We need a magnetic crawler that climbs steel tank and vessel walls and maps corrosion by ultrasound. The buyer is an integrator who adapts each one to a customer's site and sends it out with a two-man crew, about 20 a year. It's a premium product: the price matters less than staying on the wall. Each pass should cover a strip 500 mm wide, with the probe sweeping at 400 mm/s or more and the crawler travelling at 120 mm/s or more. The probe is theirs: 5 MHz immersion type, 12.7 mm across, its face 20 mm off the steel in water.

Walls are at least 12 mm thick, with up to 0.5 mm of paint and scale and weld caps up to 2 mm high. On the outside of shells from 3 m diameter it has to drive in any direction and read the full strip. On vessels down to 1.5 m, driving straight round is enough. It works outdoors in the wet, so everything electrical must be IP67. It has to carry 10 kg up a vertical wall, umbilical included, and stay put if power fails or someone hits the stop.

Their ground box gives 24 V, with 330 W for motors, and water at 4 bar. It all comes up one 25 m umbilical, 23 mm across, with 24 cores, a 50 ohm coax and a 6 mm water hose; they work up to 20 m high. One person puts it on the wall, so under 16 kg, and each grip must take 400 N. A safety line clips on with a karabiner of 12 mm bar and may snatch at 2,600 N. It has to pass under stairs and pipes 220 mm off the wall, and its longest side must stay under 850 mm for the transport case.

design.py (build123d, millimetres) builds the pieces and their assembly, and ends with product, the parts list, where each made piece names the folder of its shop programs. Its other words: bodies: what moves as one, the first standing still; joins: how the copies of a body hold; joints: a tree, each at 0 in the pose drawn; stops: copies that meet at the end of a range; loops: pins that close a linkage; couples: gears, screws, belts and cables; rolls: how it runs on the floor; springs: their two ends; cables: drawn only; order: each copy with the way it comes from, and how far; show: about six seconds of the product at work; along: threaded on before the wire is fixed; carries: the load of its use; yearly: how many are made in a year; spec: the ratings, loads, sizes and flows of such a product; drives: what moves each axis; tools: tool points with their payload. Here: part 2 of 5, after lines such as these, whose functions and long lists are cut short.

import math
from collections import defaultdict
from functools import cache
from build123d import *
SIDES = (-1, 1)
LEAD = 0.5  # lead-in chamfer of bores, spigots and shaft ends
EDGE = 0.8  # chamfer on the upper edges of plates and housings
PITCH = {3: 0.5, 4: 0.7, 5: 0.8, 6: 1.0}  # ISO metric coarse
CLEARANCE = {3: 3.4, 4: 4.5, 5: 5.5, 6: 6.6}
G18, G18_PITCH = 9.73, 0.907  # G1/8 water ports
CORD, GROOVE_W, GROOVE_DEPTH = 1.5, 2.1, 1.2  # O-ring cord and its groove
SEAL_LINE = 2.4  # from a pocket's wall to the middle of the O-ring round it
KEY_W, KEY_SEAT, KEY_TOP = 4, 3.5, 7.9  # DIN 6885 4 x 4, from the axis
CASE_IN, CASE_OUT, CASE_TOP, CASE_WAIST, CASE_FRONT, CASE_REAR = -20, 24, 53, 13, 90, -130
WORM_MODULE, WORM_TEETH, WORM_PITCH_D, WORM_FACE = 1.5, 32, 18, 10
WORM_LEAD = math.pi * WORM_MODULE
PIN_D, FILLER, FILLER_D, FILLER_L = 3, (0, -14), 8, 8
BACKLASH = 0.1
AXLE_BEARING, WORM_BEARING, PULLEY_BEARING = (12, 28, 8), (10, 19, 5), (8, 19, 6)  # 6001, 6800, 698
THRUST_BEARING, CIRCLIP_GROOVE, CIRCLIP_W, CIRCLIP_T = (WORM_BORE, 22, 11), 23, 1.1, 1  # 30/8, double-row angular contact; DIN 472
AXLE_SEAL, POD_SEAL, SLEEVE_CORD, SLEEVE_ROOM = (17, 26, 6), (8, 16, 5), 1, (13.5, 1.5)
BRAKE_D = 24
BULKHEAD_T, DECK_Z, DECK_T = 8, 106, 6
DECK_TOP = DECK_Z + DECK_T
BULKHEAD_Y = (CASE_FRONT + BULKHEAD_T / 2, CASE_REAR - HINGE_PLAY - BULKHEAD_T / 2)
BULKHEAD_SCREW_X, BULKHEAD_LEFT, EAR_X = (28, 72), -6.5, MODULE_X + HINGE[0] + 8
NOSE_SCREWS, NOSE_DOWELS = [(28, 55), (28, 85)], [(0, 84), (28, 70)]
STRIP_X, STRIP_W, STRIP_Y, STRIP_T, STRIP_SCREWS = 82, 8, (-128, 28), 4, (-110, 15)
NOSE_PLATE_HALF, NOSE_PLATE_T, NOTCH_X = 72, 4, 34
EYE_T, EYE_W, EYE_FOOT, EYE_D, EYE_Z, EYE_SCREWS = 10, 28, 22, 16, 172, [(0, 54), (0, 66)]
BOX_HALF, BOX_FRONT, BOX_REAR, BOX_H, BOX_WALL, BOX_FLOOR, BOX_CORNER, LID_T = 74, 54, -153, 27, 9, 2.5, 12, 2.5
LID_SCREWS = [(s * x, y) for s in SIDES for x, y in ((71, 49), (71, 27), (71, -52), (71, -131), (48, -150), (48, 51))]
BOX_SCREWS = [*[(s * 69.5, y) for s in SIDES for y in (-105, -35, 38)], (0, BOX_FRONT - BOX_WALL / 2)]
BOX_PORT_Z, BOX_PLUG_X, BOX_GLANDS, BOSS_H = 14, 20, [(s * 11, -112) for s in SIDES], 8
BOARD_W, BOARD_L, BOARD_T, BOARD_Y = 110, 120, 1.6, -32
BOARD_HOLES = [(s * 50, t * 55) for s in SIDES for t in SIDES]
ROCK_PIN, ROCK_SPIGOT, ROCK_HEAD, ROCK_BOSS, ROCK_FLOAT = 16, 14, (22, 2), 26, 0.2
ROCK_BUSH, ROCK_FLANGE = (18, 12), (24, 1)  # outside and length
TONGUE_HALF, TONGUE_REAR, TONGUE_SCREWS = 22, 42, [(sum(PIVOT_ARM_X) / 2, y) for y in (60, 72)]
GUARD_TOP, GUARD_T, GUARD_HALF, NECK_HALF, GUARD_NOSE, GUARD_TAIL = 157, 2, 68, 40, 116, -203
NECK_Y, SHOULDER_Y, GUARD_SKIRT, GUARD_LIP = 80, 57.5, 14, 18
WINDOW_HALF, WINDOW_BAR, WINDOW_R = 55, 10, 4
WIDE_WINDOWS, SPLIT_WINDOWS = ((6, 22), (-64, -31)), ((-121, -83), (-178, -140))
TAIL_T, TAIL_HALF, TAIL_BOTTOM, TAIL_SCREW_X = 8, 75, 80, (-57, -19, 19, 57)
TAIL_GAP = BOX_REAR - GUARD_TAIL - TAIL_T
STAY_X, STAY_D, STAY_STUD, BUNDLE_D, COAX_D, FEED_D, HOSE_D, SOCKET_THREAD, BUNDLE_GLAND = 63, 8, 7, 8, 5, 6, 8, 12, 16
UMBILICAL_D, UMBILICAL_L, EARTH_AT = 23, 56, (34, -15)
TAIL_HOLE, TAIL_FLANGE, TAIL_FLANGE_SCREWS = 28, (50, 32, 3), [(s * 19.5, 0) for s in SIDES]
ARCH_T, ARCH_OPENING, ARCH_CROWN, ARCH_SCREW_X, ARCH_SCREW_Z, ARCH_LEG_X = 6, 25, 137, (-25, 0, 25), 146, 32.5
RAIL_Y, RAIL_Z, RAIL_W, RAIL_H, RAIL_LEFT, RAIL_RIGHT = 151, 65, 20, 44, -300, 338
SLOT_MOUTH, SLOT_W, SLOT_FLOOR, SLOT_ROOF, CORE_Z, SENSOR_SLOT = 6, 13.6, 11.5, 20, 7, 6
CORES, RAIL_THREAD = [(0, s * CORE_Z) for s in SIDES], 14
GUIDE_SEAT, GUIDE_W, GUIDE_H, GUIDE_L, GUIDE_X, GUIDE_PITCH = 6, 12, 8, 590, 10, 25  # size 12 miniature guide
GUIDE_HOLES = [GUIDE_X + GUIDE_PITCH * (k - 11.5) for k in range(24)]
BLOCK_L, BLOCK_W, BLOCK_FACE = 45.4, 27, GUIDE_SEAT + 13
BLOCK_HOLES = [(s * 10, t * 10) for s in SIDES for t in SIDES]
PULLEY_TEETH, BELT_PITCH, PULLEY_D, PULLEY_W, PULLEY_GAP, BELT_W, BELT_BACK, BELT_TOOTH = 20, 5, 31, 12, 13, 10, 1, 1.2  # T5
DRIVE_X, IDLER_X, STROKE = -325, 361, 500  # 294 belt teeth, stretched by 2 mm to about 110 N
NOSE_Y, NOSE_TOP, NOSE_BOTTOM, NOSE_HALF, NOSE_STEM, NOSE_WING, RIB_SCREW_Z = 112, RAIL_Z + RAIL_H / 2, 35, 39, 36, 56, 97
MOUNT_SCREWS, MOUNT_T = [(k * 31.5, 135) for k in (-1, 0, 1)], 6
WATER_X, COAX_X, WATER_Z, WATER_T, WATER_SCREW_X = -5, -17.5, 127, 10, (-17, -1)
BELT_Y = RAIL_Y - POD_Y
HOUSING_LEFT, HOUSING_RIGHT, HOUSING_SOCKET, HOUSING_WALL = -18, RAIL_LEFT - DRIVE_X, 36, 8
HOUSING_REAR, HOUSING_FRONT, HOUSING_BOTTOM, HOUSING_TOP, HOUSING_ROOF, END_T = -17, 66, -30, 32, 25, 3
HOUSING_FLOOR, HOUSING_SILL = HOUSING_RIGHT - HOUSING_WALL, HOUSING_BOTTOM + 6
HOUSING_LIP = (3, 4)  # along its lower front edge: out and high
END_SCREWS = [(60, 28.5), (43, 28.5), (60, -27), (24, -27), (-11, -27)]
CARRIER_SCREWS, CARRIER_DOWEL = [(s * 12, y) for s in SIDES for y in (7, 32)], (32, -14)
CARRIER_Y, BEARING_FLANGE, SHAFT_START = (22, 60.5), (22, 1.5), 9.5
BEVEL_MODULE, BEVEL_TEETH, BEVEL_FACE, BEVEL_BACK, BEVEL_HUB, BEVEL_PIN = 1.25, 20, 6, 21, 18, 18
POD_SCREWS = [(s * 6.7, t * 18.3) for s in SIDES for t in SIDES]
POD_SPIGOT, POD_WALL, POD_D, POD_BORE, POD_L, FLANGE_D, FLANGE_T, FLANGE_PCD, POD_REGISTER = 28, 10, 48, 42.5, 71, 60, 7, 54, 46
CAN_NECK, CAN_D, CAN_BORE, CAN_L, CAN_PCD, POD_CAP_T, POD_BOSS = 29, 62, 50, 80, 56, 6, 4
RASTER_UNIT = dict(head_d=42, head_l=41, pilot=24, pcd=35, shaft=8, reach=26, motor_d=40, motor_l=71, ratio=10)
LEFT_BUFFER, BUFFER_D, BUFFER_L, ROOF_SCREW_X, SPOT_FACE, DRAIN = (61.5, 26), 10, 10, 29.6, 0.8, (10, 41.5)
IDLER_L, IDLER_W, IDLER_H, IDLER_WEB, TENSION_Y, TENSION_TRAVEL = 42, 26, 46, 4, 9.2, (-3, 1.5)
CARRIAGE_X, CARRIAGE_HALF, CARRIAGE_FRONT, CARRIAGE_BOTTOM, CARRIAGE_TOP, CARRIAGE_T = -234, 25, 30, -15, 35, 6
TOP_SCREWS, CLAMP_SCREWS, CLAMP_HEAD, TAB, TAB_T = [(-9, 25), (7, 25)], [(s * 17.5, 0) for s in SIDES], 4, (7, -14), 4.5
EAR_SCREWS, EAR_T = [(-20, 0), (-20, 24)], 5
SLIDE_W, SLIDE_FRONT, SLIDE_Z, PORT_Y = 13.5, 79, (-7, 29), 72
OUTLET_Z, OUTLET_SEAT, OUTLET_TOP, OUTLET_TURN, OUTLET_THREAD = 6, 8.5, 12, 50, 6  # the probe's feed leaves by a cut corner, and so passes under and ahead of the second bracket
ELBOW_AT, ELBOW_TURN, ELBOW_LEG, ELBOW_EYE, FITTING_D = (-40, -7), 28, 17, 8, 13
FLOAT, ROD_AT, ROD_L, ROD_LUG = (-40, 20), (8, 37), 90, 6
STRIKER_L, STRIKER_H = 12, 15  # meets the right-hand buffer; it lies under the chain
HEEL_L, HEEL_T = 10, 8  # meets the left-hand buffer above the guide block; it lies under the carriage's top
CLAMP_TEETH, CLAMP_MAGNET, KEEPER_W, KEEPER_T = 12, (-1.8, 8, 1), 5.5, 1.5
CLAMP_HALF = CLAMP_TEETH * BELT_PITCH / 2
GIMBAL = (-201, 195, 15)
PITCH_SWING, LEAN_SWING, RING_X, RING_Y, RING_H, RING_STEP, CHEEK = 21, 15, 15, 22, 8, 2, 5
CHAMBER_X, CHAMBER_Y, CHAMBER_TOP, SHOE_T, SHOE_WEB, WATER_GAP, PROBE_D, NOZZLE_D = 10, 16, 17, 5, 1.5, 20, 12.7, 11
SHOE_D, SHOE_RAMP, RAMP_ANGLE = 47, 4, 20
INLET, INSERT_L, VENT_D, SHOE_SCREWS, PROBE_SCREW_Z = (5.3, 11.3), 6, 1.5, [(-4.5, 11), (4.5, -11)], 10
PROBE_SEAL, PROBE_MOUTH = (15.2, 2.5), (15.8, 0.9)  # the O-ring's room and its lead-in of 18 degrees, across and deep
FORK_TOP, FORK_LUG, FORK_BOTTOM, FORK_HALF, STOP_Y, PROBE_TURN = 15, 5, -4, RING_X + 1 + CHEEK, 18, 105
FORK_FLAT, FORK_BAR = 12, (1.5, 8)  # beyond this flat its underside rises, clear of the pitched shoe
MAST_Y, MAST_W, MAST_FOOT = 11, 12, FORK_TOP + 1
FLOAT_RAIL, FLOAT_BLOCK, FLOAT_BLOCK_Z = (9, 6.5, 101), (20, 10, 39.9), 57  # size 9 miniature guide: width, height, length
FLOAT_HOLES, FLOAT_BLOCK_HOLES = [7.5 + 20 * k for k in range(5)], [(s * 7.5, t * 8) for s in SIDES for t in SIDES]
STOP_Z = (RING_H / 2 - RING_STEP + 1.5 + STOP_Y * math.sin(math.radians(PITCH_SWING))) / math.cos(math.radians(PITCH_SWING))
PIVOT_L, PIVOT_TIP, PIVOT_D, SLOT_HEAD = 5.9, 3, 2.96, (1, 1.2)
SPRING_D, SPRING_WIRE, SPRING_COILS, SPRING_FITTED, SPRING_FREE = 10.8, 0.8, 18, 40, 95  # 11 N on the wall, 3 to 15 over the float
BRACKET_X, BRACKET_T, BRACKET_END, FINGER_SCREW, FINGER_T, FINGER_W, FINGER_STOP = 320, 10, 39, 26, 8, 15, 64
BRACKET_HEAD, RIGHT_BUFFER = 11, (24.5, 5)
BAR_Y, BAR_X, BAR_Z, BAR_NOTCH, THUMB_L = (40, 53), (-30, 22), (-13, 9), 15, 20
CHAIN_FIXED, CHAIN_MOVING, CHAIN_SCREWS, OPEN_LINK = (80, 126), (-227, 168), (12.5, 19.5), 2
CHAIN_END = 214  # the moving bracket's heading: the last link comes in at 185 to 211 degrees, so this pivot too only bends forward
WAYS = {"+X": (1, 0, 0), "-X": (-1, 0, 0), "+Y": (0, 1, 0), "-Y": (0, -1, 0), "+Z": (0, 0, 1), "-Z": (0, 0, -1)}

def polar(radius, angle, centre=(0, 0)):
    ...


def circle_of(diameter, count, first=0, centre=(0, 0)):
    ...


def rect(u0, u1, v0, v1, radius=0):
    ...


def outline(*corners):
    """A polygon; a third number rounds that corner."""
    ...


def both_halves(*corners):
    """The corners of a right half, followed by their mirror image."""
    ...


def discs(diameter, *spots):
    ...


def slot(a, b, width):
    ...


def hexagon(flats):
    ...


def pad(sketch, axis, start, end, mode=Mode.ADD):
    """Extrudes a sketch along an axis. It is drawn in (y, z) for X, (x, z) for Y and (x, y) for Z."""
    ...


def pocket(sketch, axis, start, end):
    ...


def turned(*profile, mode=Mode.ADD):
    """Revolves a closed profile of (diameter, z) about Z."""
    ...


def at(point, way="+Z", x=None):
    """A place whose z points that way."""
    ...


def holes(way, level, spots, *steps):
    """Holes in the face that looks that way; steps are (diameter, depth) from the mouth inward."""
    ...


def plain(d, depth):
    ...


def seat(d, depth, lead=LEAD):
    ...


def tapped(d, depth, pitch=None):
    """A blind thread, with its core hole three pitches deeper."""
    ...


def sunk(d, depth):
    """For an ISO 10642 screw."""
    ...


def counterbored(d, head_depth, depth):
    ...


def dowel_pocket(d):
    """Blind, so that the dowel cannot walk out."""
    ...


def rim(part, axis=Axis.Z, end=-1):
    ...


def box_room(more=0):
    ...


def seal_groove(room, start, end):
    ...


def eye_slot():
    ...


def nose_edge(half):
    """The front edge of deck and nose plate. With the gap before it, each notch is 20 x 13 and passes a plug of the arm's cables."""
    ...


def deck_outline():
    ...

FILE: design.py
def deck_window():
    """The tilted modules rise into it"""
    return outline(*both_halves((35, -125, 2), (35, CASE_REAR - 2, 2), (64, CASE_REAR - 2, 2), (64, CASE_FRONT + 2, 3), (35, CASE_FRONT + 2, 3), (35, 86, 5),
                                (TONGUE_HALF, 73, 5), (TONGUE_HALF, TONGUE_REAR, 6)))


DECK_SUNK = [*[(x, y) for x in BULKHEAD_SCREW_X for y in BULKHEAD_Y], *TONGUE_SCREWS]
NOSE_PLATE_SCREWS = [(s * 16, 100) for s in SIDES]
STRIP_SPOTS = [(s * STRIP_X, y) for s in SIDES for y in STRIP_SCREWS]


@cache
def make_deck():
    with BuildPart() as deck:
        pad(deck_outline(), "Z", 0, DECK_T)
        pocket(deck_window(), "Z", 0, DECK_T)
        holes("+Z", DECK_T, DECK_SUNK, *sunk(4, DECK_T))
        holes("-Z", 0, BOX_SCREWS, *sunk(4, DECK_T))
        holes("+Z", DECK_T, NOSE_PLATE_SCREWS, *plain(4, DECK_T))
        pocket(eye_slot(), "Z", 0, DECK_T)
        holes("+Z", DECK_T, STRIP_SPOTS, *plain(3, DECK_T))
    return deck.part


def nose_plate_outline():
    return outline(*both_halves((NOSE_PLATE_HALF, BOX_FRONT + 0.5, 2), *nose_edge(NOSE_PLATE_HALF)))


@cache
def make_nose_plate():
    with BuildPart() as plate:
        pad(nose_plate_outline(), "Z", 0, NOSE_PLATE_T)
        holes("+Z", NOSE_PLATE_T, NOSE_PLATE_SCREWS, *sunk(4, NOSE_PLATE_T))
        pocket(eye_slot(), "Z", 0, NOSE_PLATE_T)
    return plate.part


@cache
def make_edge_strip():
    with BuildPart() as strip:
        pad(rect(-STRIP_W / 2, STRIP_W / 2, *STRIP_Y, 2), "Z", 0, STRIP_T)
        holes("+Z", STRIP_T, [(0, y) for y in STRIP_SCREWS], *sunk(3, STRIP_T))
    return strip.part


@cache
def make_junction_box():
    with BuildPart() as box:
        pad(rect(-BOX_HALF, BOX_HALF, BOX_REAR, BOX_FRONT, 4), "Z", 0, BOX_H)
        pocket(box_room(), "Z", BOX_FLOOR, BOX_H)
        bosses = [(x, y + BOARD_Y) for x, y in BOARD_HOLES]
        pad(discs(7, *bosses), "Z", BOX_FLOOR, BOSS_H + 1)
        pad(slot(*BOX_GLANDS, 18), "Z", BOX_FLOOR, BOSS_H)
        seal_groove(box_room, BOX_H - GROOVE_DEPTH, BOX_H)
        holes("+Z", BOSS_H + 1, bosses, *tapped(3, 5.3))
        holes("+Z", BOX_H, LID_SCREWS, *tapped(3, 7))
        holes("-Z", 0, BOX_SCREWS, *tapped(4, 7.5))
        holes("-Z", 0, BOX_GLANDS, *plain(12, BOSS_H))
        holes("+Y", BOX_FRONT, [(s * BOX_PLUG_X, BOX_PORT_Z) for s in SIDES], *plain(SOCKET_THREAD, BOX_WALL))
        holes("-Y", BOX_REAR, [(0, BOX_PORT_Z)], *plain(BUNDLE_GLAND, BOX_WALL))
        holes("-Y", BOX_REAR, [(s * STAY_X, BOX_PORT_Z) for s in SIDES], *tapped(4, STAY_STUD + 1))
    return box.part


@cache
def make_lid():
    with BuildPart() as lid:
        pad(rect(-BOX_HALF, BOX_HALF, BOX_REAR, BOX_FRONT, 4), "Z", 0, LID_T)
        holes("+Z", LID_T, LID_SCREWS, *plain(CLEARANCE[3], LID_T))
    return lid.part


@cache
def make_terminal_board():
    with BuildPart() as board:
        pad(rect(-BOARD_W / 2, BOARD_W / 2, -BOARD_L / 2, BOARD_L / 2), "Z", 0, BOARD_T)
        holes("+Z", BOARD_T, BOARD_HOLES, *plain(3.2, BOARD_T))
    return board.part


GUARD_SCREWS = [(x, GUARD_TAIL + TAIL_T / 2) for x in TAIL_SCREW_X]
GUARD_HOLES = [(k * 53, 38) for k in (-1, 0, 1)]


def guard_windows():
    with BuildSketch() as windows:
        add(rect(-31, 31, 100, 107, 2.5))
        add(eye_slot())
        for rear, front in WIDE_WINDOWS:
            add(rect(-WINDOW_HALF, WINDOW_HALF, rear, front, 3))
        for s in SIDES:
            for rear, front in SPLIT_WINDOWS:
                add(rect(s * WINDOW_BAR, s * WINDOW_HALF, rear, front, WINDOW_R))
            shaped = (WINDOW_BAR, 54, WINDOW_R), (52, 54, 2.5), (30.5, 74, WINDOW_R), (30.5, 87, WINDOW_R), (WINDOW_BAR, 87, WINDOW_R)
            add(outline(*[(s * x, y, r) for x, y, r in shaped[::s]]))
    return windows.sketch


def guard_top():
    """The flat between the bends."""
    half = GUARD_HALF - 2 * GUARD_T
    return (half, GUARD_TAIL), (half, SHOULDER_Y), (NECK_HALF, NECK_Y, 5), (NECK_HALF, GUARD_NOSE - 2 * GUARD_T)


def flange(outside, length):
    """The section of a flange that is bent down from the guard's top, whose underside is 0."""
    t = GUARD_T
    return outline((outside - 2 * t, 0), (outside - t, 0, t - 0.001), (outside - t, t - length), (outside, t - length), (outside, t, 2 * t - 0.001), (outside - 2 * t, t))


@cache
def make_guard():
    with BuildPart() as guard:
        pad(flange(GUARD_HALF, GUARD_SKIRT), "Y", GUARD_TAIL, SHOULDER_Y)
        mirror(about=Plane.YZ)
        pad(outline(*both_halves(*guard_top())), "Z", 0, GUARD_T)
        pad(flange(GUARD_NOSE, GUARD_LIP), "X", -NECK_HALF, NECK_HALF)
        pocket(guard_windows(), "Z", 0, GUARD_T)
        holes("+Z", GUARD_T, GUARD_SCREWS, *plain(CLEARANCE[4], GUARD_T))
        holes("+Z", GUARD_T, GUARD_HOLES, *plain(4, GUARD_T))
        holes("+Y", GUARD_NOSE, [(x, ARCH_SCREW_Z - GUARD_TOP + GUARD_T) for x in ARCH_SCREW_X], *plain(CLEARANCE[4], GUARD_T))
    return guard.part


@cache
def make_tail_plate():
    """From the umbilical's axis; y = 0 is its rear face."""
    axis = DECK_TOP + BOX_PORT_Z
    top, bottom, step, inner = GUARD_TOP - GUARD_T - axis, TAIL_BOTTOM - axis, GUARD_TOP - GUARD_SKIRT - 0.5 - axis, GUARD_HALF - GUARD_T - 2.5
    with BuildPart() as plate:
        pad(outline(*both_halves((TAIL_HALF, bottom, 10), (TAIL_HALF, step, 4), (inner, step, 2), (inner, top))), "Y", 0, TAIL_T)
        pocket(rect(-68, 68, bottom + 6, -21, 7), "Y", 0, TAIL_T - 2.5)  # lightening
        for s in SIDES:
            pocket(rect(s * 28, s * 54, -9, 14, 7), "Y", 0, TAIL_T - 2.5)
        holes("-Y", 0, [(0, 0)], *seat(TAIL_HOLE, TAIL_T))
        holes("-Y", 0, TAIL_FLANGE_SCREWS, *plain(4, TAIL_T))
        holes("-Y", 0, [EARTH_AT], *plain(5, TAIL_T))
        holes("-Y", 0, [(s * STAY_X, 0) for s in SIDES], *sunk(4, TAIL_T))
        holes("+Z", top, [(x, TAIL_T / 2) for x in TAIL_SCREW_X], *tapped(4, 9.5))
    return plate.part


@cache
def make_tail_stay():
    with BuildPart() as stay:
        turned((0, -STAY_STUD), (3, -STAY_STUD), (4, LEAD - STAY_STUD), (4, -1.5), (3, -1.5), (3, 0), (STAY_D, 0), (STAY_D, TAIL_GAP - LEAD), (STAY_D - 1, TAIL_GAP), (0, TAIL_GAP))
        holes("+Z", TAIL_GAP, [(0, 0)], *tapped(4, 9.5))
    return stay.part


@cache
def make_nose_arch():
    """z = 0 stands on the nose block; y = 0 is its rear face."""
    with BuildPart() as arch:
        pad(outline(*both_halves((ARCH_OPENING, ARCH_CROWN - NOSE_TOP, 4), (ARCH_OPENING, 0), (NECK_HALF, 0), (NECK_HALF, GUARD_TOP - NOSE_TOP, 1))), "Y", 0, ARCH_T)
        holes("+Y", ARCH_T, [(x, ARCH_SCREW_Z - NOSE_TOP) for x in ARCH_SCREW_X], *plain(CLEARANCE[4], ARCH_T))
        holes("+Y", ARCH_T, [(s * ARCH_LEG_X, RIB_SCREW_Z - NOSE_TOP) for s in SIDES], *plain(4, ARCH_T))
    return arch.part


@cache
def make_water_block():
    with BuildPart() as block:
        pad(rect(-24, 5, 0, WATER_Z + 8 - NOSE_TOP, 2), "Y", 0, WATER_T)
        holes("+Y", WATER_T, [(WATER_X, WATER_Z - NOSE_TOP)], *plain(G18, WATER_T))
        holes("+Y", WATER_T, [(COAX_X, WATER_Z - NOSE_TOP)], *plain(6, WATER_T))
        holes("+Y", WATER_T, [(x, RIB_SCREW_Z - NOSE_TOP) for x in WATER_SCREW_X], *plain(4, WATER_T))
    return block.part


RIB_SCREWS, STEM_SCREW = [(x, RIB_SCREW_Z) for x in (-ARCH_LEG_X, ARCH_LEG_X, WATER_SCREW_X[0])], (WATER_SCREW_X[1], RIB_SCREW_Z)
CHAIN_FIXED_SCREWS = [(CHAIN_FIXED[0] - d, CHAIN_FIXED[1] - 1.5) for d in CHAIN_SCREWS]


@cache
def make_nose_block():
    """The rail stands on its ledge, behind the lip. Heights are from the wall."""
    rear, rail, ledge, lip = CASE_FRONT + BULKHEAD_T, RAIL_Y - RAIL_W / 2, RAIL_Z - RAIL_H / 2, RAIL_Y + RAIL_W / 2 + 0.1
    with BuildPart() as block:
        pad(outline((NOSE_Y, NOSE_BOTTOM), (lip + 3, NOSE_BOTTOM), (lip + 3, ledge + 3), (lip, ledge + 3), (lip, ledge),
                    (rail, ledge), (rail, NOSE_TOP), (NOSE_Y, NOSE_TOP)), "X", -NOSE_HALF, NOSE_HALF)
        pad(outline((BULKHEAD_LEFT, 47), (NOSE_STEM, 47), (NOSE_STEM, NOSE_TOP), (15, DECK_Z - 1), (BULKHEAD_LEFT, DECK_Z - 1)), "Y", rear, NOSE_Y)  # it backs the tether eye
        pad(rect(-NOSE_WING, NOSE_WING, NOSE_Y, rail), "Z", NOSE_TOP - 10, NOSE_TOP)
        pocket(rect(-NOSE_WING, NOSE_WING, 130, rail), "Z", NOSE_TOP - 0.5, NOSE_TOP)  # the clamp plate bears on its heel and on the rail
        pad(outline((-NECK_HALF, NOSE_Y), (72, NOSE_Y), (72, 129), (NOSE_WING - 6, 129), (NOSE_WING - 6, GUARD_NOSE, 4), (-NECK_HALF, GUARD_NOSE)), "Z", NOSE_TOP, DECK_Z)
        pocket(rect(NOSE_Y + 4, 137, 39, 70, 8.5), "X", -NOSE_HALF, NOSE_HALF)
        holes("-Y", rear, NOSE_SCREWS, *tapped(6, 9.5))
        holes("-Y", rear, EYE_SCREWS, *tapped(6, 11.5))
        holes("-Y", rear, NOSE_DOWELS, *seat(5, 8, 0.3), (4.8, 8), (4.8, 10.5))
        holes("-Y", NOSE_Y, RIB_SCREWS, *sunk(4, GUARD_NOSE - NOSE_Y))
        holes("-Y", rear, [STEM_SCREW], *sunk(4, GUARD_NOSE - rear))
        holes("+Z", NOSE_TOP - 0.5, MOUNT_SCREWS, *tapped(6, 11))
        holes("+Z", DECK_Z, CHAIN_FIXED_SCREWS, *tapped(3, 6))
    return block.part


@cache
def make_clamp_plate():
    y = MOUNT_SCREWS[0][1]
    with BuildPart() as plate:
        pad(rect(-NOSE_HALF, NOSE_HALF, -8.5, RAIL_Y - SLOT_MOUTH / 2 - 0.5 - y, 1.5), "Z", 0, MOUNT_T)
        chamfer(rim(plate), EDGE)
        holes("+Z", MOUNT_T, [(x, 0) for x, _ in MOUNT_SCREWS], *plain(CLEARANCE[6], MOUNT_T))
    return plate.part


# ---------------------------------------------------------------- arm


def rail_section():
    """Belt slots above and below, one slot for the switches behind, the guide's seat in front."""
    w, h, mouth, room, seat_half = RAIL_W / 2, RAIL_H / 2, SLOT_MOUTH / 2, SLOT_W / 2, GUIDE_W / 2 + 0.1
    upper = [(GUIDE_SEAT, seat_half), (w - 1.5, seat_half), (w - 1.5, BLOCK_W / 2 + 0.5), (w, BLOCK_W / 2 + 0.5), (w, h, 1.5), (mouth, h), (mouth, SLOT_ROOF), (room, SLOT_ROOF),
             (room, SLOT_FLOOR), (-room, SLOT_FLOOR), (-room, SLOT_ROOF), (-mouth, SLOT_ROOF), (-mouth, h), (-w, h, 1.5), (-w, SENSOR_SLOT), (SENSOR_SLOT - w, SENSOR_SLOT)]
    return outline(*upper, *[(c[0], -c[1], *c[2:]) for c in reversed(upper)])


@cache
def make_rail():
    with BuildPart() as rail:
        pad(rail_section(), "X", RAIL_LEFT, RAIL_RIGHT)
        pocket(discs(5 - PITCH[5], *CORES), "X", RAIL_LEFT, RAIL_RIGHT)
        holes("-X", RAIL_LEFT, CORES, *plain(5, RAIL_THREAD))
        holes("+X", RAIL_RIGHT, CORES, *plain(5, RAIL_THREAD))
        holes("+Y", GUIDE_SEAT, [(x, 0) for x in GUIDE_HOLES], *tapped(3, 6))
    return rail.part


def belt_windows(y):
    with BuildSketch() as windows:
        for s in SIDES:
            add(rect(y - 6.5, y + 6.5, s * 13.4, s * 17.6, 1.6))
    return windows.sketch


@cache
def make_drive_housing():
    floor = HOUSING_FLOOR
    with BuildPart() as housing:
        pad(outline((HOUSING_LEFT, HOUSING_REAR), (HOUSING_RIGHT, HOUSING_REAR), (HOUSING_RIGHT, BELT_Y - 15), (HOUSING_SOCKET, BELT_Y - 15),
                    (HOUSING_SOCKET, HOUSING_FRONT), (HOUSING_LEFT, HOUSING_FRONT)), "Z", HOUSING_BOTTOM, HOUSING_TOP)
        chamfer(housing.edges().filter_by(Axis.X).filter_by(lambda e: e.length > 20), EDGE)
        lip, brow = HOUSING_FRONT + HOUSING_LIP[0], HOUSING_BOTTOM + HOUSING_LIP[1]
        pad(outline((HOUSING_FRONT - 2, HOUSING_BOTTOM), (lip, HOUSING_BOTTOM, 1), (lip, brow, 1), (HOUSING_FRONT, brow + 5, 6.5), (HOUSING_FRONT, brow + 9), (HOUSING_FRONT - 2, brow + 9)),
            "X", HOUSING_LEFT, HOUSING_SOCKET)
        pocket(rect(HOUSING_REAR + 3, HOUSING_FRONT - 3, HOUSING_SILL, HOUSING_ROOF, 6.5), "X", HOUSING_LEFT, floor)
        pocket(rect(BELT_Y - RAIL_W / 2 - 0.1, BELT_Y + RAIL_W / 2 + 0.1, -RAIL_H / 2 - 0.1, RAIL_H / 2 + 0.1, 1.6), "X", HOUSING_RIGHT, HOUSING_SOCKET)
        pocket(belt_windows(BELT_Y), "X", floor, HOUSING_RIGHT)
        holes("+X", HOUSING_RIGHT, [(0, 0)], *seat(POD_SPIGOT, HOUSING_WALL))
        holes("-X", floor, POD_SCREWS, *sunk(4, HOUSING_WALL))
        holes("-X", floor, [(BELT_Y, z) for _, z in CORES], *sunk(5, HOUSING_WALL))
        holes("-X", floor, [CARRIER_DOWEL], *dowel_pocket(4))
        holes("-X", HOUSING_LEFT, END_SCREWS, *tapped(3, 6))
        holes("+X", HOUSING_SOCKET, [LEFT_BUFFER], *tapped(4, 8))
        holes("+Z", HOUSING_TOP, CARRIER_SCREWS, *plain(CLEARANCE[4], HOUSING_TOP - HOUSING_ROOF))
        holes("+Z", HOUSING_TOP, [(ROOF_SCREW_X, BELT_Y)], *counterbored(5, SPOT_FACE, HOUSING_TOP - RAIL_H / 2))
        holes("-Z", HOUSING_BOTTOM, [DRAIN], *plain(3.5, HOUSING_SILL - HOUSING_BOTTOM))  # drains the belt's room
    return housing.part


@cache
def make_housing_cover():
    with BuildPart() as cover:
        pad(rect(HOUSING_REAR, HOUSING_FRONT, HOUSING_BOTTOM, HOUSING_TOP, 1.5), "Z", 0, END_T)
        holes("+Z", END_T, END_SCREWS, *plain(CLEARANCE[3], END_T))
    return cover.part


@cache
def make_pulley_carrier():
    """Straddles the drive pulley, and the belt draws it against the housing's end wall, where a dowel locates it. Its rear cheek,
    bedded in sealant like the cover, walls off a room for the bevel gears, which is packed with grease"""
    rear, front, gap, under, left = CARRIER_Y[0] + BEARING_FLANGE[1], CARRIER_Y[1] - BEARING_FLANGE[1], PULLEY_GAP / 2, HOUSING_ROOF - 6, HOUSING_LEFT + 0.1
    with BuildPart() as carrier:
        pad(rect(left, HOUSING_FLOOR, 2, front - 2.5), "Z", under, HOUSING_ROOF)
        pad(rect(left, HOUSING_FLOOR, HOUSING_SILL + 0.1, HOUSING_ROOF), "Y", rear, BELT_Y - gap)
        pad(outline((-16, under), (-16, -14, 13), (16, -14, 13), (16, under)), "Y", BELT_Y + gap, front)
        holes("+X", HOUSING_FLOOR, [CARRIER_DOWEL], *seat(4, 6, 0.3), (3.8, 6), (3.8, 8.5))
        for way, level, length in (("-Y", rear, BELT_Y - gap - rear), ("+Y", front, front - BELT_Y - gap)):
            holes(way, level, [(0, 0)], *seat(PULLEY_BEARING[1], length))
        holes("+Z", HOUSING_ROOF, CARRIER_SCREWS[0::2], *plain(4, 6))
        holes("+Z", HOUSING_ROOF, CARRIER_SCREWS[1::2], *tapped(4, 7))
    return carrier.part


@cache
def make_pulley_shaft():
    """Bevel gear and pulley are pinned to it"""
    d, front = PULLEY_BEARING[0], CARRIER_Y[1]
    with BuildPart() as shaft:
        turned((0, SHAFT_START), (d - 1, SHAFT_START), (d, SHAFT_START + LEAD), (d, front), (11, front), (11, front + 1.5), (0, front + 1.5))
        holes("+X", d / 2, [(0, BEVEL_PIN), (0, BELT_Y)], *plain(PIN_D, d))
    return shaft.part


@cache
def make_pod_tube():
    """z = 0 bears on the drive housing."""
    spigot, flange_at, unit = POD_SPIGOT - 0.04, POD_L - FLANGE_T, RASTER_UNIT
    with BuildPart() as tube:
        turned((POD_SEAL[1] + 1, -3), (spigot - 1, -3), (spigot, -2.5), (spigot, 0), (POD_D - 1, 0), (POD_D, LEAD), (POD_D, flange_at), (FLANGE_D - 1, flange_at),
               (FLANGE_D, flange_at + LEAD), (FLANGE_D, POD_L - LEAD), (FLANGE_D - 1, POD_L), (POD_REGISTER + 1, POD_L), (POD_REGISTER, POD_L - LEAD), (POD_REGISTER, POD_L - 4),
               (POD_BORE, POD_L - 4), (POD_BORE, POD_WALL), (unit["pilot"], POD_WALL), (unit["pilot"], POD_WALL - 2.5), (12, POD_WALL - 2.5),
               (12, POD_SEAL[2] - 3), (POD_SEAL[1], POD_SEAL[2] - 3), (POD_SEAL[1], -2.5))
        holes("-Z", 0, circle_of(unit["pcd"], 4, 45), *counterbored(3, 3.5, POD_WALL))
        holes("-Z", 0, POD_SCREWS, *tapped(4, 5.5))
        holes("+Z", POD_L, circle_of(FLANGE_PCD, 6, 30), *plain(CLEARANCE[3], FLANGE_T))
    return tube.part


@cache
def make_pod_can():
    """z = 0 bears on the pod tube's flange."""
    spigot = POD_REGISTER - 0.04
    with BuildPart() as can:
        turned((POD_BORE, -2.8), (spigot - 0.6, -2.8), (spigot, -2.5), (spigot, 0), (FLANGE_D - 1, 0), (FLANGE_D, LEAD), (FLANGE_D, FLANGE_T), (POD_D, FLANGE_T),
               (POD_D, CAN_NECK), (CAN_D - 4, CAN_NECK), (CAN_D, CAN_NECK + 2), (CAN_D, CAN_L - LEAD), (CAN_D - 1, CAN_L), (CAN_BORE + 1.6, CAN_L), (CAN_BORE, CAN_L - 0.8),
               (CAN_BORE, CAN_NECK + 3), (POD_BORE, CAN_NECK + 3))
        holes("-Z", 0, circle_of(FLANGE_PCD, 6, 30), *plain(3, FLANGE_T))
        holes("+Z", CAN_L, circle_of(CAN_PCD, 6, 30), *tapped(3, 7))
    return can.part


@cache
def make_pod_cap():
    """M12 x 1 for the socket; z = 0 bears on the can."""
    spigot, root, top = CAN_BORE - 0.04, CAN_BORE - 2 * GROOVE_DEPTH, POD_CAP_T + POD_BOSS
    with BuildPart() as cap:
        turned((42, -7), (spigot - 1.6, -7), (spigot, -6.2), (spigot, -2.5 - GROOVE_W), (root, -2.5 - GROOVE_W), (root, -2.5), (spigot, -2.5), (spigot, 0), (CAN_D - 1, 0), (CAN_D, LEAD),
               (CAN_D, POD_CAP_T - 1), (CAN_D - 2, POD_CAP_T), (16, POD_CAP_T), (16, top), (SOCKET_THREAD, top), (SOCKET_THREAD, 2), (42, 2))
        holes("+Z", POD_CAP_T, circle_of(CAN_PCD, 6, 30), *plain(CLEARANCE[3], POD_CAP_T))
    return cap.part


@cache
def make_idler_housing():
    """x = 0 bears on the rail's end."""
    axle = IDLER_X - RAIL_RIGHT
    with BuildPart() as housing:
        pad(rect(-IDLER_W / 2, IDLER_W / 2, -IDLER_H / 2, IDLER_H / 2, 1.5), "X", 0, IDLER_L)
        pocket(rect(-PULLEY_GAP / 2, PULLEY_GAP / 2, -19.5, 19.5, 4.2), "X", IDLER_WEB, IDLER_L)
        pocket(belt_windows(0), "X", 0, IDLER_WEB)
        pocket(slot(*[(axle + travel, 0) for travel in TENSION_TRAVEL], 8.1), "Y", -IDLER_W / 2, IDLER_W / 2)
        holes("+X", IDLER_WEB, CORES, *sunk(5, IDLER_WEB))
        holes("+X", IDLER_L, [(s * TENSION_Y, 0) for s in SIDES], *plain(CLEARANCE[3], IDLER_L - axle))
    return housing.part


@cache
def make_idler_cover():
    with BuildPart() as cover:
        pad(rect(-IDLER_W / 2, IDLER_W / 2, -IDLER_H / 2, IDLER_H / 2, 1.5), "Z", 0, END_T)
        pad(rect(-PULLEY_GAP / 2 + 0.1, PULLEY_GAP / 2 - 0.1, -19.4, 19.4, 4.2), "Z", -0.6, 0)  # pilot
        holes("+Z", END_T, [(s * TENSION_Y, 0) for s in SIDES], *sunk(3, END_T))
    return cover.part

@cache
def make_idler_axle():
    """Two screws draw it along its slots and tension the belt"""
    d, half = PULLEY_BEARING[0], IDLER_W / 2
    with BuildPart() as axle:
        turned((0, -half), (d - 1, -half), (d, LEAD - half), (d, half - LEAD), (d - 1, half), (0, half))
        holes("+X", d / 2, [(0, s * TENSION_Y) for s in SIDES], *plain(3, d))
    return axle.part


@cache
def make_bracket_arm():
    with BuildPart() as arm:
        pad(outline(*both_halves((6.5, -13, 6), (6.5, 14, 4), (BRACKET_HEAD, 18, 2), (BRACKET_HEAD, BRACKET_END, 1.5))), "Z", 0, BRACKET_T)
        chamfer(rim(arm), EDGE)
        holes("+Z", BRACKET_T, [(0, 0)], *counterbored(5, SPOT_FACE, BRACKET_T))
        holes("+Z", BRACKET_T, [(0, FINGER_SCREW)], *plain(CLEARANCE[4], BRACKET_T))
        holes("-X", -BRACKET_HEAD, [RIGHT_BUFFER], *tapped(4, 5.6))
    return arm.part


@cache
def make_bracket_finger():
    """Its heel bears on the rail's front; z = 0 is its top."""
    with BuildPart() as finger:
        pad(outline(*both_halves((FINGER_W / 2, RAIL_W / 2), (FINGER_W / 2, 66, 20), (3, 85, 3))), "Z", -FINGER_T, 0)
        holes("+Z", 0, [(0, FINGER_SCREW), (0, FINGER_STOP)], *plain(4, FINGER_T))
    return finger.part


@cache
def make_cross_bar():
    """It slides on the finger and a thumb screw locks it."""
    with BuildPart() as bar:
        pad(rect(*BAR_X, *BAR_Z, 1), "Y", *BAR_Y)
        pocket(rect(-FINGER_W / 2, FINGER_W / 2 + 0.2, -FINGER_T - 0.1, 0.1), "Y", *BAR_Y)
        pocket(discs(4, *[(x, z) for x in (0.7 - FINGER_W / 2, FINGER_W / 2 - 0.5) for z in (0.6 - FINGER_T, -0.6)]), "Y", *BAR_Y)  # corner reliefs
        pocket(rect(BAR_NOTCH, BAR_X[1], sum(BAR_Y) / 2 - 2.5, sum(BAR_Y) / 2 + 2.5), "Z", *BAR_Z)
        holes("+X", BAR_NOTCH, [(sum(BAR_Y) / 2, -FINGER_T / 2)], *plain(4, BAR_NOTCH - FINGER_W / 2))
    return bar.part


# ---------------------------------------------------------------- carriage and probe holder


@cache
def make_carriage_plate():
    t, striker, under = CARRIAGE_FRONT - BLOCK_FACE, CARRIAGE_HALF + STRIKER_L, CARRIAGE_TOP - STRIKER_H
    with BuildPart() as plate:
        pad(outline((-CARRIAGE_HALF, CARRIAGE_BOTTOM, 1.5), (CARRIAGE_HALF - 7, CARRIAGE_BOTTOM), (CARRIAGE_HALF, CARRIAGE_BOTTOM + 9), (CARRIAGE_HALF, under, 5.5),
                    (striker, under, 1.5), (striker, CARRIAGE_TOP, 1.5), (-CARRIAGE_HALF, CARRIAGE_TOP, 1.5)), "Y", BLOCK_FACE, CARRIAGE_FRONT)  # the cut corner clears the lifted chamber
        pad(rect(-CARRIAGE_HALF, HEEL_L - CARRIAGE_HALF, under, CARRIAGE_TOP, 1.5), "Y", BLOCK_FACE - HEEL_T, BLOCK_FACE)
        holes("+Y", CARRIAGE_FRONT, BLOCK_HOLES, *counterbored(3, t - 5, t))
        holes("+Y", CARRIAGE_FRONT, EAR_SCREWS[:1], *plain(4, t))
        holes("+Y", CARRIAGE_FRONT, EAR_SCREWS[1:], *tapped(4, 8))
        holes("+Z", CARRIAGE_TOP, TOP_SCREWS, *tapped(4, 8))
    return plate.part


CHAIN_MOVING_SCREWS = [polar(1.5, CHAIN_END - 90, polar(d, CHAIN_END, (CHAIN_MOVING[0] - CARRIAGE_X, CHAIN_MOVING[1] - RAIL_Y))) for d in CHAIN_SCREWS]
ELBOW_SCREW = polar(ELBOW_EYE * math.sqrt(2), ELBOW_TURN + 45, ELBOW_AT)


@cache
def make_carriage_top():
    x, y = TAB
    with BuildPart() as top:
        pad(outline((CARRIAGE_HALF, -8, 2), (CARRIAGE_HALF, CARRIAGE_FRONT, 2), (-14, CARRIAGE_FRONT, 2), (-CARRIAGE_HALF, 19, 4), (-48, 19, 5), (-48, -8, 3),
                    (x - 7.5, -8, 3.5), (x - 7.5, y - 7, 6), (x + 7.5, y - 7, 6), (x + 7.5, -8, 3.5)), "Z", 0, CARRIAGE_T)
        pocket(rect(-CARRIAGE_HALF, CARRIAGE_HALF, y - 8, -8), "Z", TAB_T, CARRIAGE_T)  # the tab passes under the chain's fixed end
        chamfer(rim(top), EDGE)
        holes("+Z", CARRIAGE_T, TOP_SCREWS, *counterbored(4, SPOT_FACE, CARRIAGE_T))
        holes("+Z", CARRIAGE_T, CLAMP_SCREWS, *counterbored(3, CLAMP_HEAD, CARRIAGE_T))
        holes("+Z", CARRIAGE_T, [*CHAIN_MOVING_SCREWS, ELBOW_SCREW], *plain(3, CARRIAGE_T))
        holes("+Z", TAB_T, [TAB], *sunk(3, 1.9), (3, 1.9), (3, TAB_T))  # a spare thread, closed by a flush screw
    return top.part


@cache
def make_belt_clamp():
    """Runs in the rail's top slot. Each end of the belt lies in six grooves of its jaw, under the keeper"""
    half, stem = SLOT_W / 2 - 0.4, SLOT_MOUTH / 2 - 0.3
    lands, roof = PULLEY_D / 2 - BELT_TOOTH + 1, PULLEY_D / 2 + BELT_BACK + KEEPER_T + 0.1
    with BuildPart() as clamp:
        pad(outline(*both_halves((half, SLOT_FLOOR + 0.4), (half, SLOT_ROOF - 0.4), (stem, SLOT_ROOF - 0.4), (stem, CARRIAGE_TOP))), "X", -CLAMP_HALF, CLAMP_HALF)
        pocket(rect(-CLAMP_HALF, CLAMP_HALF, lands, roof), "Y", -half, BELT_W / 2 + 0.1)
        pocket(discs(2.7, *[(BELT_PITCH * (k + 0.5) - CLAMP_HALF, lands) for k in range(CLAMP_TEETH)]), "Y", -half, BELT_W / 2 + 0.1)
        holes("+Z", CARRIAGE_TOP, CLAMP_SCREWS, *plain(CLEARANCE[3], 9), (3, 9), (3, CARRIAGE_TOP - roof))
        pocket(discs(CLAMP_MAGNET[1] + 0.1, (0, CLAMP_MAGNET[0])), "Z", SLOT_FLOOR, SLOT_FLOOR + 0.4 + CLAMP_MAGNET[2])
    return clamp.part


@cache
def make_belt_keeper():
    """Slides in over the belt's back, so that no tooth can lift; the tips of the clamp's screws pin it"""
    with BuildPart() as keeper:
        pad(rect(-CLAMP_HALF, CLAMP_HALF, -KEEPER_W / 2, KEEPER_W / 2, 2), "Z", 0, KEEPER_T)
        holes("+Z", KEEPER_T, CLAMP_SCREWS, *plain(3.2, KEEPER_T))
    return keeper.part


# The float guide's block on the carriage, and the rod on the fork
SLIDE_RIGHT = GIMBAL[0] - FORK_HALF - FLOAT_BLOCK[1] - CARRIAGE_X
SLIDE_X, SLIDE_LEFT = SLIDE_RIGHT - SLIDE_W / 2, SLIDE_RIGHT - SLIDE_W
CORNER_Y, CORNER_X = polar(OUTLET_SEAT, OUTLET_TURN)
OUTLET, OUTLET_WAY = (SLIDE_RIGHT - CORNER_X / 2, SLIDE_FRONT - CORNER_Y / 2, OUTLET_Z), (*polar(1, OUTLET_TURN), 0)
SLIDE_SCREWS = [(GIMBAL[1] + MAST_Y - RAIL_Y + y, GIMBAL[2] + FLOAT_BLOCK_Z - RAIL_Z + z) for y, z in FLOAT_BLOCK_HOLES]
ROD_SPOT = (CARRIAGE_X + ROD_AT[0] - GIMBAL[0], RAIL_Y + ROD_AT[1] - GIMBAL[1])


@cache
def make_slide_body():
    """Carries the float guide's block, and leads the water from the hose loop to the probe's feed. The spring stands under its lug, and the rod's head stops on it."""
    (low, high), (x, y), shoulder = SLIDE_Z, ROD_AT, GIMBAL[2] + FORK_TOP - RAIL_Z
    seat_z, stop_z = shoulder + SPRING_FITTED, shoulder + ROD_L + FLOAT[0]
    with BuildPart() as body:
        pad(outline((CARRIAGE_FRONT, low), (SLIDE_FRONT, low, 3), (SLIDE_FRONT, high), (CARRIAGE_FRONT, high)), "X", SLIDE_LEFT, SLIDE_RIGHT)
        pad(rect(CARRIAGE_FRONT, CARRIAGE_FRONT + EAR_T, low, high), "X", -CARRIAGE_HALF, SLIDE_LEFT)
        pad(rect(CARRIAGE_FRONT, y + ROD_LUG, seat_z, stop_z), "X", SLIDE_RIGHT, x + ROD_LUG)
        holes("+Z", stop_z, [ROD_AT], *plain(CLEARANCE[6], stop_z - seat_z))
        holes("+X", SLIDE_RIGHT, SLIDE_SCREWS, *plain(CLEARANCE[3], SLIDE_W))
        holes("+Z", high, [(SLIDE_X, PORT_Y)], (G18, 0), (G18, 5.5), (8.8, 5.5), (8.8, 13), (3.5, 13), (3.5, high - OUTLET_Z))
        pocket(outline((SLIDE_RIGHT, SLIDE_FRONT - CORNER_Y), (SLIDE_RIGHT, SLIDE_FRONT), (SLIDE_RIGHT - CORNER_X, SLIDE_FRONT)), "Z", low, OUTLET_TOP)
        with Locations(at(OUTLET, OUTLET_WAY)):
            Hole(5 / 2, OUTLET_THREAD)
            Hole((5 - PITCH[5]) / 2, OUTLET_THREAD + 3 * PITCH[5])
        holes("+Y", CARRIAGE_FRONT + EAR_T, EAR_SCREWS, *plain(CLEARANCE[4], EAR_T))
    return body.part


@cache
def make_probe_fork():
    """The float guide's rail stands on the mast of its left cheek."""
    inner, outer, rear, bar, (x, y), (under, over) = FORK_HALF - CHEEK, FORK_HALF, -RING_Y - 4, 4, ROD_SPOT, FORK_BAR
    back, front, top = MAST_Y - MAST_W / 2, MAST_Y + MAST_W / 2, MAST_FOOT + FLOAT_RAIL[2]
    with BuildPart() as fork:
        pad(outline((-outer, rear - bar), (outer, rear - bar, 2), (outer, 8, 1.5), (inner, 8, 1.5), (inner, rear, 3.2), (-inner, rear, 3.2), (-inner, 0), (-outer, 0)), "Z", FORK_BOTTOM, over)
        pad(outline((rear - bar, FORK_BOTTOM), (FORK_FLAT, FORK_BOTTOM, 6), (37, 6, 3), (29, FORK_TOP, 4), (front, FORK_TOP, 5.5), (front, top, 2), (back, top, 2), (back, FORK_TOP, 5.5),
                    (rear + 3, FORK_TOP), (rear + 3, over, 5.5), (rear - bar, over)), "X", -outer, -inner)
        pocket(outline((rear - bar, FORK_BOTTOM), (-FORK_FLAT, FORK_BOTTOM), (rear - bar, under)), "X", -outer, outer)
        pad(rect(y - ROD_LUG, y + ROD_LUG, FORK_LUG, FORK_TOP), "X", x - ROD_LUG, -outer)
        holes("+Z", FORK_TOP, [ROD_SPOT], *plain(5, FORK_TOP - FORK_LUG))
        holes("-X", -outer, [(0, 0)], *plain(4, 2 * outer))
        holes("-X", -outer, [*[(s * STOP_Y, STOP_Z) for s in SIDES], *[(MAST_Y, MAST_FOOT + z) for z in FLOAT_HOLES]], *plain(3, CHEEK))
    return fork.part


@cache
def make_gimbal_ring():
    """The chamber meets its inner edges at the end of its swing."""
    swing = math.radians(LEAN_SWING)
    inner = CHAMBER_X / math.cos(swing) + RING_H / 2 * math.tan(swing)
    with BuildPart() as ring:
        pad(rect(-RING_X, RING_X, -RING_Y, RING_Y, 2), "Z", -RING_H / 2, RING_H / 2)
        pocket(rect(-inner, inner, CHEEK - RING_Y, RING_Y - CHEEK, 2.2), "Z", -RING_H / 2, RING_H / 2)
        for s in SIDES:  # the pitch stops meet these steps
            pocket(rect(-RING_X - 5, -CHAMBER_X, s * (STOP_Y - 4), s * (RING_Y + 5), 2.2), "Z", RING_H / 2 - RING_STEP, RING_H / 2)
        holes("+X", RING_X, [(0, 0)], *plain(3, 2 * RING_X))
        holes("+Y", RING_Y, [(0, 0)], *plain(4, 2 * RING_Y))
    return ring.part


@cache
def make_pivot_screw():
    """M4 with a plain journal and a driver slot."""
    end = -PIVOT_L - PIVOT_TIP
    with BuildPart() as screw:
        turned((0, end), (PIVOT_D - 0.6, end), (PIVOT_D, end + 0.3), (PIVOT_D, -PIVOT_L), (3.4, -PIVOT_L), (4, 0.3 - PIVOT_L), (4, -1.2), (3, -1.2), (3, 0), (7, 0), (7, 2), (6, 2.5), (0, 2.5))
        pocket(rect(-4, 4, -SLOT_HEAD[0] / 2, SLOT_HEAD[0] / 2), "Z", 2.5 - SLOT_HEAD[1], 2.5)
    return screw.part


@cache
def make_water_chamber():
    """Water comes down beside the probe and fills the gap under it, and a bleed hole lets the air off the probe's face."""
    bottom, face, (room, floor), (mouth, cone) = SHOE_T - GIMBAL[2], WATER_GAP - GIMBAL[2], PROBE_SEAL, PROBE_MOUTH
    with BuildPart() as chamber:
        pad(rect(-CHAMBER_X, CHAMBER_X, -CHAMBER_Y, CHAMBER_Y, 3), "Z", bottom, CHAMBER_TOP)
        holes("+Z", CHAMBER_TOP, [(0, 0)], (mouth, 0), (room, cone), (room, floor), (PROBE_D + 0.1, floor), (PROBE_D + 0.1, CHAMBER_TOP - face),
              (NOZZLE_D, CHAMBER_TOP - face), (NOZZLE_D, CHAMBER_TOP - bottom))
        holes("+Z", CHAMBER_TOP, [INLET], *plain(6, INSERT_L + LEAD), (2.8, INSERT_L + LEAD), (2.8, CHAMBER_TOP - bottom))
        holes("+Y", CHAMBER_Y, [(0, face - 1)], *plain(VENT_D, CHAMBER_Y))
        pocket(slot((0, 0), INLET, 4.5), "Z", bottom, bottom + 4)
        holes("-Z", bottom, SHOE_SCREWS, *tapped(3, 7.5))
        holes("-Y", -CHAMBER_Y, [(0, PROBE_SCREW_Z)], *plain(3, CHAMBER_Y))
        for way in ("-Y", "+Y"):
            holes(way, WAYS[way][1] * CHAMBER_Y, [(0, 0)], *plain(3.05, PIVOT_TIP + 1))
    return chamber.part


@cache
def make_wear_shoe():
    """Its ramp lifts it over a weld cap from any side. It can wear 1.8 mm before its screws touch the wall"""
    sole = round(SHOE_D - 2 * SHOE_RAMP / math.tan(math.radians(RAMP_ANGLE)))
    with BuildPart() as shoe:
        turned((NOZZLE_D, 0), (sole, 0), (SHOE_D, SHOE_RAMP), (SHOE_D, SHOE_T), (NOZZLE_D, SHOE_T))
        holes("-Z", 0, SHOE_SCREWS, *counterbored(3, SHOE_T - SHOE_WEB, SHOE_T))
    return shoe.part


@cache
def make_float_spring():
    with BuildPart() as spring:
        turned((SPRING_D, 0), (SPRING_D, SPRING_FITTED), (SPRING_D - 2 * SPRING_WIRE, SPRING_FITTED), (SPRING_D - 2 * SPRING_WIRE, 0))
    return spring.part


# ---------------------------------------------------------------- bought parts

HEADS = {"ISO4762": {3: (5.5, 3, 2.5), 4: (7, 4, 3), 5: (8.5, 5, 4), 6: (10, 6, 5)},
         "ISO7380": {3: (5.7, 1.65, 2), 4: (7.6, 2.2, 2.5), 5: (9.5, 2.75, 3), 6: (10.5, 3.3, 4)},
         "ISO10642": {3: (6.72, 1.86, 2), 4: (8.96, 2.48, 2.5), 5: (11.2, 3.1, 3), 6: (13.44, 3.72, 4)},
         "ISO4026": {3: (3, 0, 1.5), 4: (4, 0, 2)}}
SCREW_KINDS = {"Cap": "ISO4762", "Button": "ISO7380", "Countersunk": "ISO10642", "Set": "ISO4026"}


@cache
def make_screw(standard, d, length):
    head, height, key = HEADS[standard][d]
    shape, top = {"ISO4762": (((d, 0), (head, 0), (head, 0.9 * height), (0.9 * head, height)), height),
                  "ISO7380": (((d, 0), (head, 0), (head, 0.15 * height), (0.9 * head, 0.42 * height), (0.7 * head, 0.78 * height), (0.48 * head, height)), height),
                  "ISO10642": (((d, -height), (head, 0)), 0), "ISO4026": (((d, 0),), 0)}[standard]
    with BuildPart() as screw:
        turned((0, -length), (0.76 * d, -length), (d, 0.12 * d - length), *shape, (0, top))
        pocket(hexagon(key), "Z", top - 0.4 * d, top)
    return screw.part


@cache
def make_shoulder_screw(d, length, thread, thread_l, head, height):
    """ISO 7379, f9 on the shoulder."""
    with BuildPart() as screw:
        turned((0, -length - thread_l), (thread - 1, -length - thread_l), (thread, LEAD - length - thread_l), (thread, -length), (d - 0.04, -length), (d - 0.04, 0),
               (head, 0), (head, height - LEAD), (head - 1, height), (0, height))
        pocket(hexagon(d / 2), "Z", height - 2.5, height)
    return screw.part


@cache
def make_ring(bore, outer, width):
    """Washers, shims, bushes and the ring magnets."""
    with BuildPart() as ring:
        turned((bore, 0), (outer, 0), (outer, width), (bore, width))
    return ring.part


@cache
def make_rocker_bush():
    """Its flange is at z = 0. It is sold oversize for an H7 seat."""
    with BuildPart() as bush:
        add(make_ring(ROCK_PIN, ROCK_BUSH[0] + 0.04, ROCK_BUSH[1]))
        add(make_ring(ROCK_PIN, *ROCK_FLANGE))
    return bush.part


@cache
def make_switch_magnet():
    with BuildPart() as magnet:
        pad(discs(CLAMP_MAGNET[1]), "Z", 0, CLAMP_MAGNET[2])
    return magnet.part


@cache
def make_insert():
    """Knurled brass, M5, set hot."""
    with BuildPart() as insert:
        turned((5, 0), (6, 0), (6, -INSERT_L), (5, -INSERT_L))
    return insert.part


@cache
def make_nut(d, flats, height):
    with BuildPart() as nut:
        pad(hexagon(flats), "Z", 0, 0.7 * height)
        pad(discs(flats - 0.2), "Z", 0, height)
        pocket(discs(d), "Z", 0, height)
    return nut.part


@cache
def make_slot_nut():
    with BuildPart() as nut:
        pad(outline(*both_halves((6.3, -3), (6.3, 0), (2.85, 0), (2.85, 1.7))), "X", -4.5, 4.5)
        pocket(discs(5), "Z", -3, 1.7)
    return nut.part


@cache
def make_dowel(d, length):
    with BuildPart() as dowel:
        turned((0, 0), (0.8 * d, 0), (d, 0.1 * d), (d, length - 0.1 * d), (0.8 * d, length), (0, length))
    return dowel.part


@cache
def make_key(length):
    with BuildPart() as key:
        pad(slot((0, (KEY_W - length) / 2), (0, (length - KEY_W) / 2), KEY_W), "X", KEY_SEAT, KEY_SEAT + KEY_W)
    return key.part


@cache
def make_circlip():
    with BuildPart() as clip:
        turned((18.5, 0), (CIRCLIP_GROOVE, 0), (CIRCLIP_GROOVE, CIRCLIP_T), (18.5, CIRCLIP_T))
        pocket(rect(0, CIRCLIP_GROOVE, -2.5, 2.5), "Z", 0, CIRCLIP_T)
    return clip.part


@cache
def make_filler_plug():
    with BuildPart() as plug:
        turned((0, -FILLER_L), (FILLER_D - 1, -FILLER_L), (FILLER_D, LEAD - FILLER_L), (FILLER_D, 0), (0, 0))
        pocket(hexagon(4), "Z", -4, 0)
    return plug.part


@cache
def make_inner_ring(bore, outer, width):
    with BuildPart() as ring:
        turned((bore, 0), (bore + 0.32 * (outer - bore), 0), (bore + 0.32 * (outer - bore), width), (bore, width))
    return ring.part


@cache
def make_outer_ring(bore, outer, width):
    race, land = bore + 0.32 * (outer - bore) + 0.06, outer - 0.25 * (outer - bore)
    with BuildPart() as ring:
        turned((land, 0), (outer - 0.6, 0), (outer, 0.3), (outer, width - 0.3), (outer - 0.6, width), (land, width), (land, width - 0.3), (race, width - 0.3), (race, 0.3), (land, 0.3))
    return ring.part


@cache
def make_flanged_ring():
    """The outer ring of an F698; its flange is at z = 0."""
    with BuildPart() as ring:
        add(make_outer_ring(*PULLEY_BEARING))
        add(make_ring(PULLEY_BEARING[1] - 1, *BEARING_FLANGE))
    return ring.part


@cache
def make_lip_seal(bore, outer, width):
    """Its open side is z = 0."""
    with BuildPart() as seal:
        turned((outer, 0), (outer, width), (bore + 0.6, width), (bore + 1.4, width - 2), (bore, 1.5), (bore + 1.6, 0.5), (bore + 3.6, 0.5), (bore + 3.6, width - 1.5),
               (outer - 2.6, width - 1.5), (outer - 2.6, 0))
    return seal.part


@cache
def make_o_ring(bore, cord=CORD):
    with BuildPart() as ring:
        Torus((bore + cord) / 2, cord / 2)
    return ring.part


def groove_o_ring(room):
    """The O-ring for the groove round that pocket: its bore is the next whole millimetre down, so it lies there a little stretched."""
    return f"O-ring NBR {math.floor(room(SEAL_LINE).face().outer_wire().length / math.pi - CORD)} x {CORD}"


@cache
def make_cover_o_ring(room):
    """An O-ring as it lies in the groove round that pocket."""
    path = room(SEAL_LINE).face().outer_wire()
    with BuildPart() as ring:
        with BuildSketch(Plane(path @ 0, z_dir=path % 0)):
            Circle(CORD / 2)
        sweep(path=path)
    return ring.part


@cache
def make_gland(d=12):
    flats, neck, dome, top = {12: (15, 12, 16.7, 22), 16: (19, 15.2, 21.2, 25)}[d]
    bore = d - 5.8
    with BuildPart() as gland:
        turned((bore, -8), (d, -8), (d, 0), (neck, 0.5), (neck, 5.5), (dome, 5.5), (dome, top - 6), (0.95 * dome, top - 4.9), (neck, top), (bore, top))
        pad(hexagon(flats), "Z", 0, 3.5)
        pocket(discs(bore), "Z", 0, 3.5)
    return gland.part


# A gearmotor's z = 0 is its mounting face, and its shaft points along +z.
ENCODER_L = 15


def make_gearhead(head_d, head_l, pilot, pcd, shaft, **_):
    with BuildPart() as head:
        turned((shaft + 0.05, 2), (pilot - 0.02, 2), (pilot - 0.02, 0), (head_d - 1, 0), (head_d, -LEAD), (head_d, -head_l), (head_d - 6, -head_l), (head_d - 6, -9), (shaft + 0.05, -9))
        holes("+Z", 0, circle_of(pcd, 4, 45), *plain(3, 6))
    return head.part


def make_gearhead_shaft(head_d, head_l, shaft, reach, **_):
    """The planet carrier with its output shaft: a cross pin on the 6 mm shaft, a hole for one in the 8 mm shaft."""
    with BuildPart() as carrier:
        turned((0, reach), (shaft - 1, reach), (shaft, reach - LEAD), (shaft, -9.05), (head_d - 14, -9.05), (head_d - 14, -12), (head_d - 7, -12), (head_d - 7, 0.05 - head_l),
               (9, 0.05 - head_l), (9, 11 - head_l), (0, 11 - head_l))
        if shaft == 6:
            pad(discs(2.5, (0, 4.8)), "X", -4.9, 4.9)
        else:
            pocket(discs(PIN_D, (0, HOUSING_RIGHT + POD_WALL - BEVEL_PIN)), "X", -shaft, shaft)
    return carrier.part


def make_motor(head_l, motor_d, motor_l, **_):
    """Can, end bells and winding."""
    front, rear = -head_l, -head_l - motor_l
    with BuildPart() as motor:
        turned((5.05, front), (motor_d, front), (motor_d, rear + 1), (motor_d - 2, rear), (5.05, rear), (5.05, rear + 8), (motor_d - 12, rear + 8), (motor_d - 12, front - 6), (5.05, front - 6))
    return motor.part


def make_rotor(head_l, motor_d, motor_l, brake_l=0, **_):
    """From the sun pinion to the encoder's disc, and on into the brake."""
    front, rear, drum = -head_l, -head_l - motor_l, motor_d - 13
    with BuildPart() as rotor:
        turned((0, front + 10), (8, front + 10), (8, front + 0.05), (5, front + 0.05), (5, front - 6.05), (drum, front - 6.05), (drum, rear + 8.05), (5, rear + 8.05),
               (5, rear - 4), (20, rear - 4), (20, rear - 5), (0, rear - 5))
        if brake_l:
            pad(discs(4), "Z", rear - ENCODER_L - brake_l / 2, rear - 5)
    return rotor.part


def make_encoder(head_l, motor_d, motor_l, brake_l=0, **_):
    face, d, bore = -head_l - motor_l, motor_d - 3, 4.5 if brake_l else 0
    with BuildPart() as encoder:
        turned((d - 4, face), (d, face), (d, face - ENCODER_L + 1), (d - 2, face - ENCODER_L), (bore, face - ENCODER_L), (bore, face - 7), (d - 4, face - 7))
    return encoder.part


def make_brake(head_l, motor_l, brake_l, **_):
    """Springs close it on the rotor's shaft whenever its coil has no current."""
    face = -head_l - motor_l - ENCODER_L
    with BuildPart() as brake:
        turned((0, face), (BRAKE_D, face), (BRAKE_D, face - brake_l + 1), (BRAKE_D - 2, face - brake_l), (0, face - brake_l))
        holes("+Z", face, [(0, 0)], *plain(4.05, brake_l / 2 + 1))
    return brake.part


def worm_gap(d):
    """Half the width of the worm's groove at that diameter."""
    return (WORM_LEAD / 2 + BACKLASH + (d - WORM_PITCH_D) * math.tan(math.radians(20))) / 2
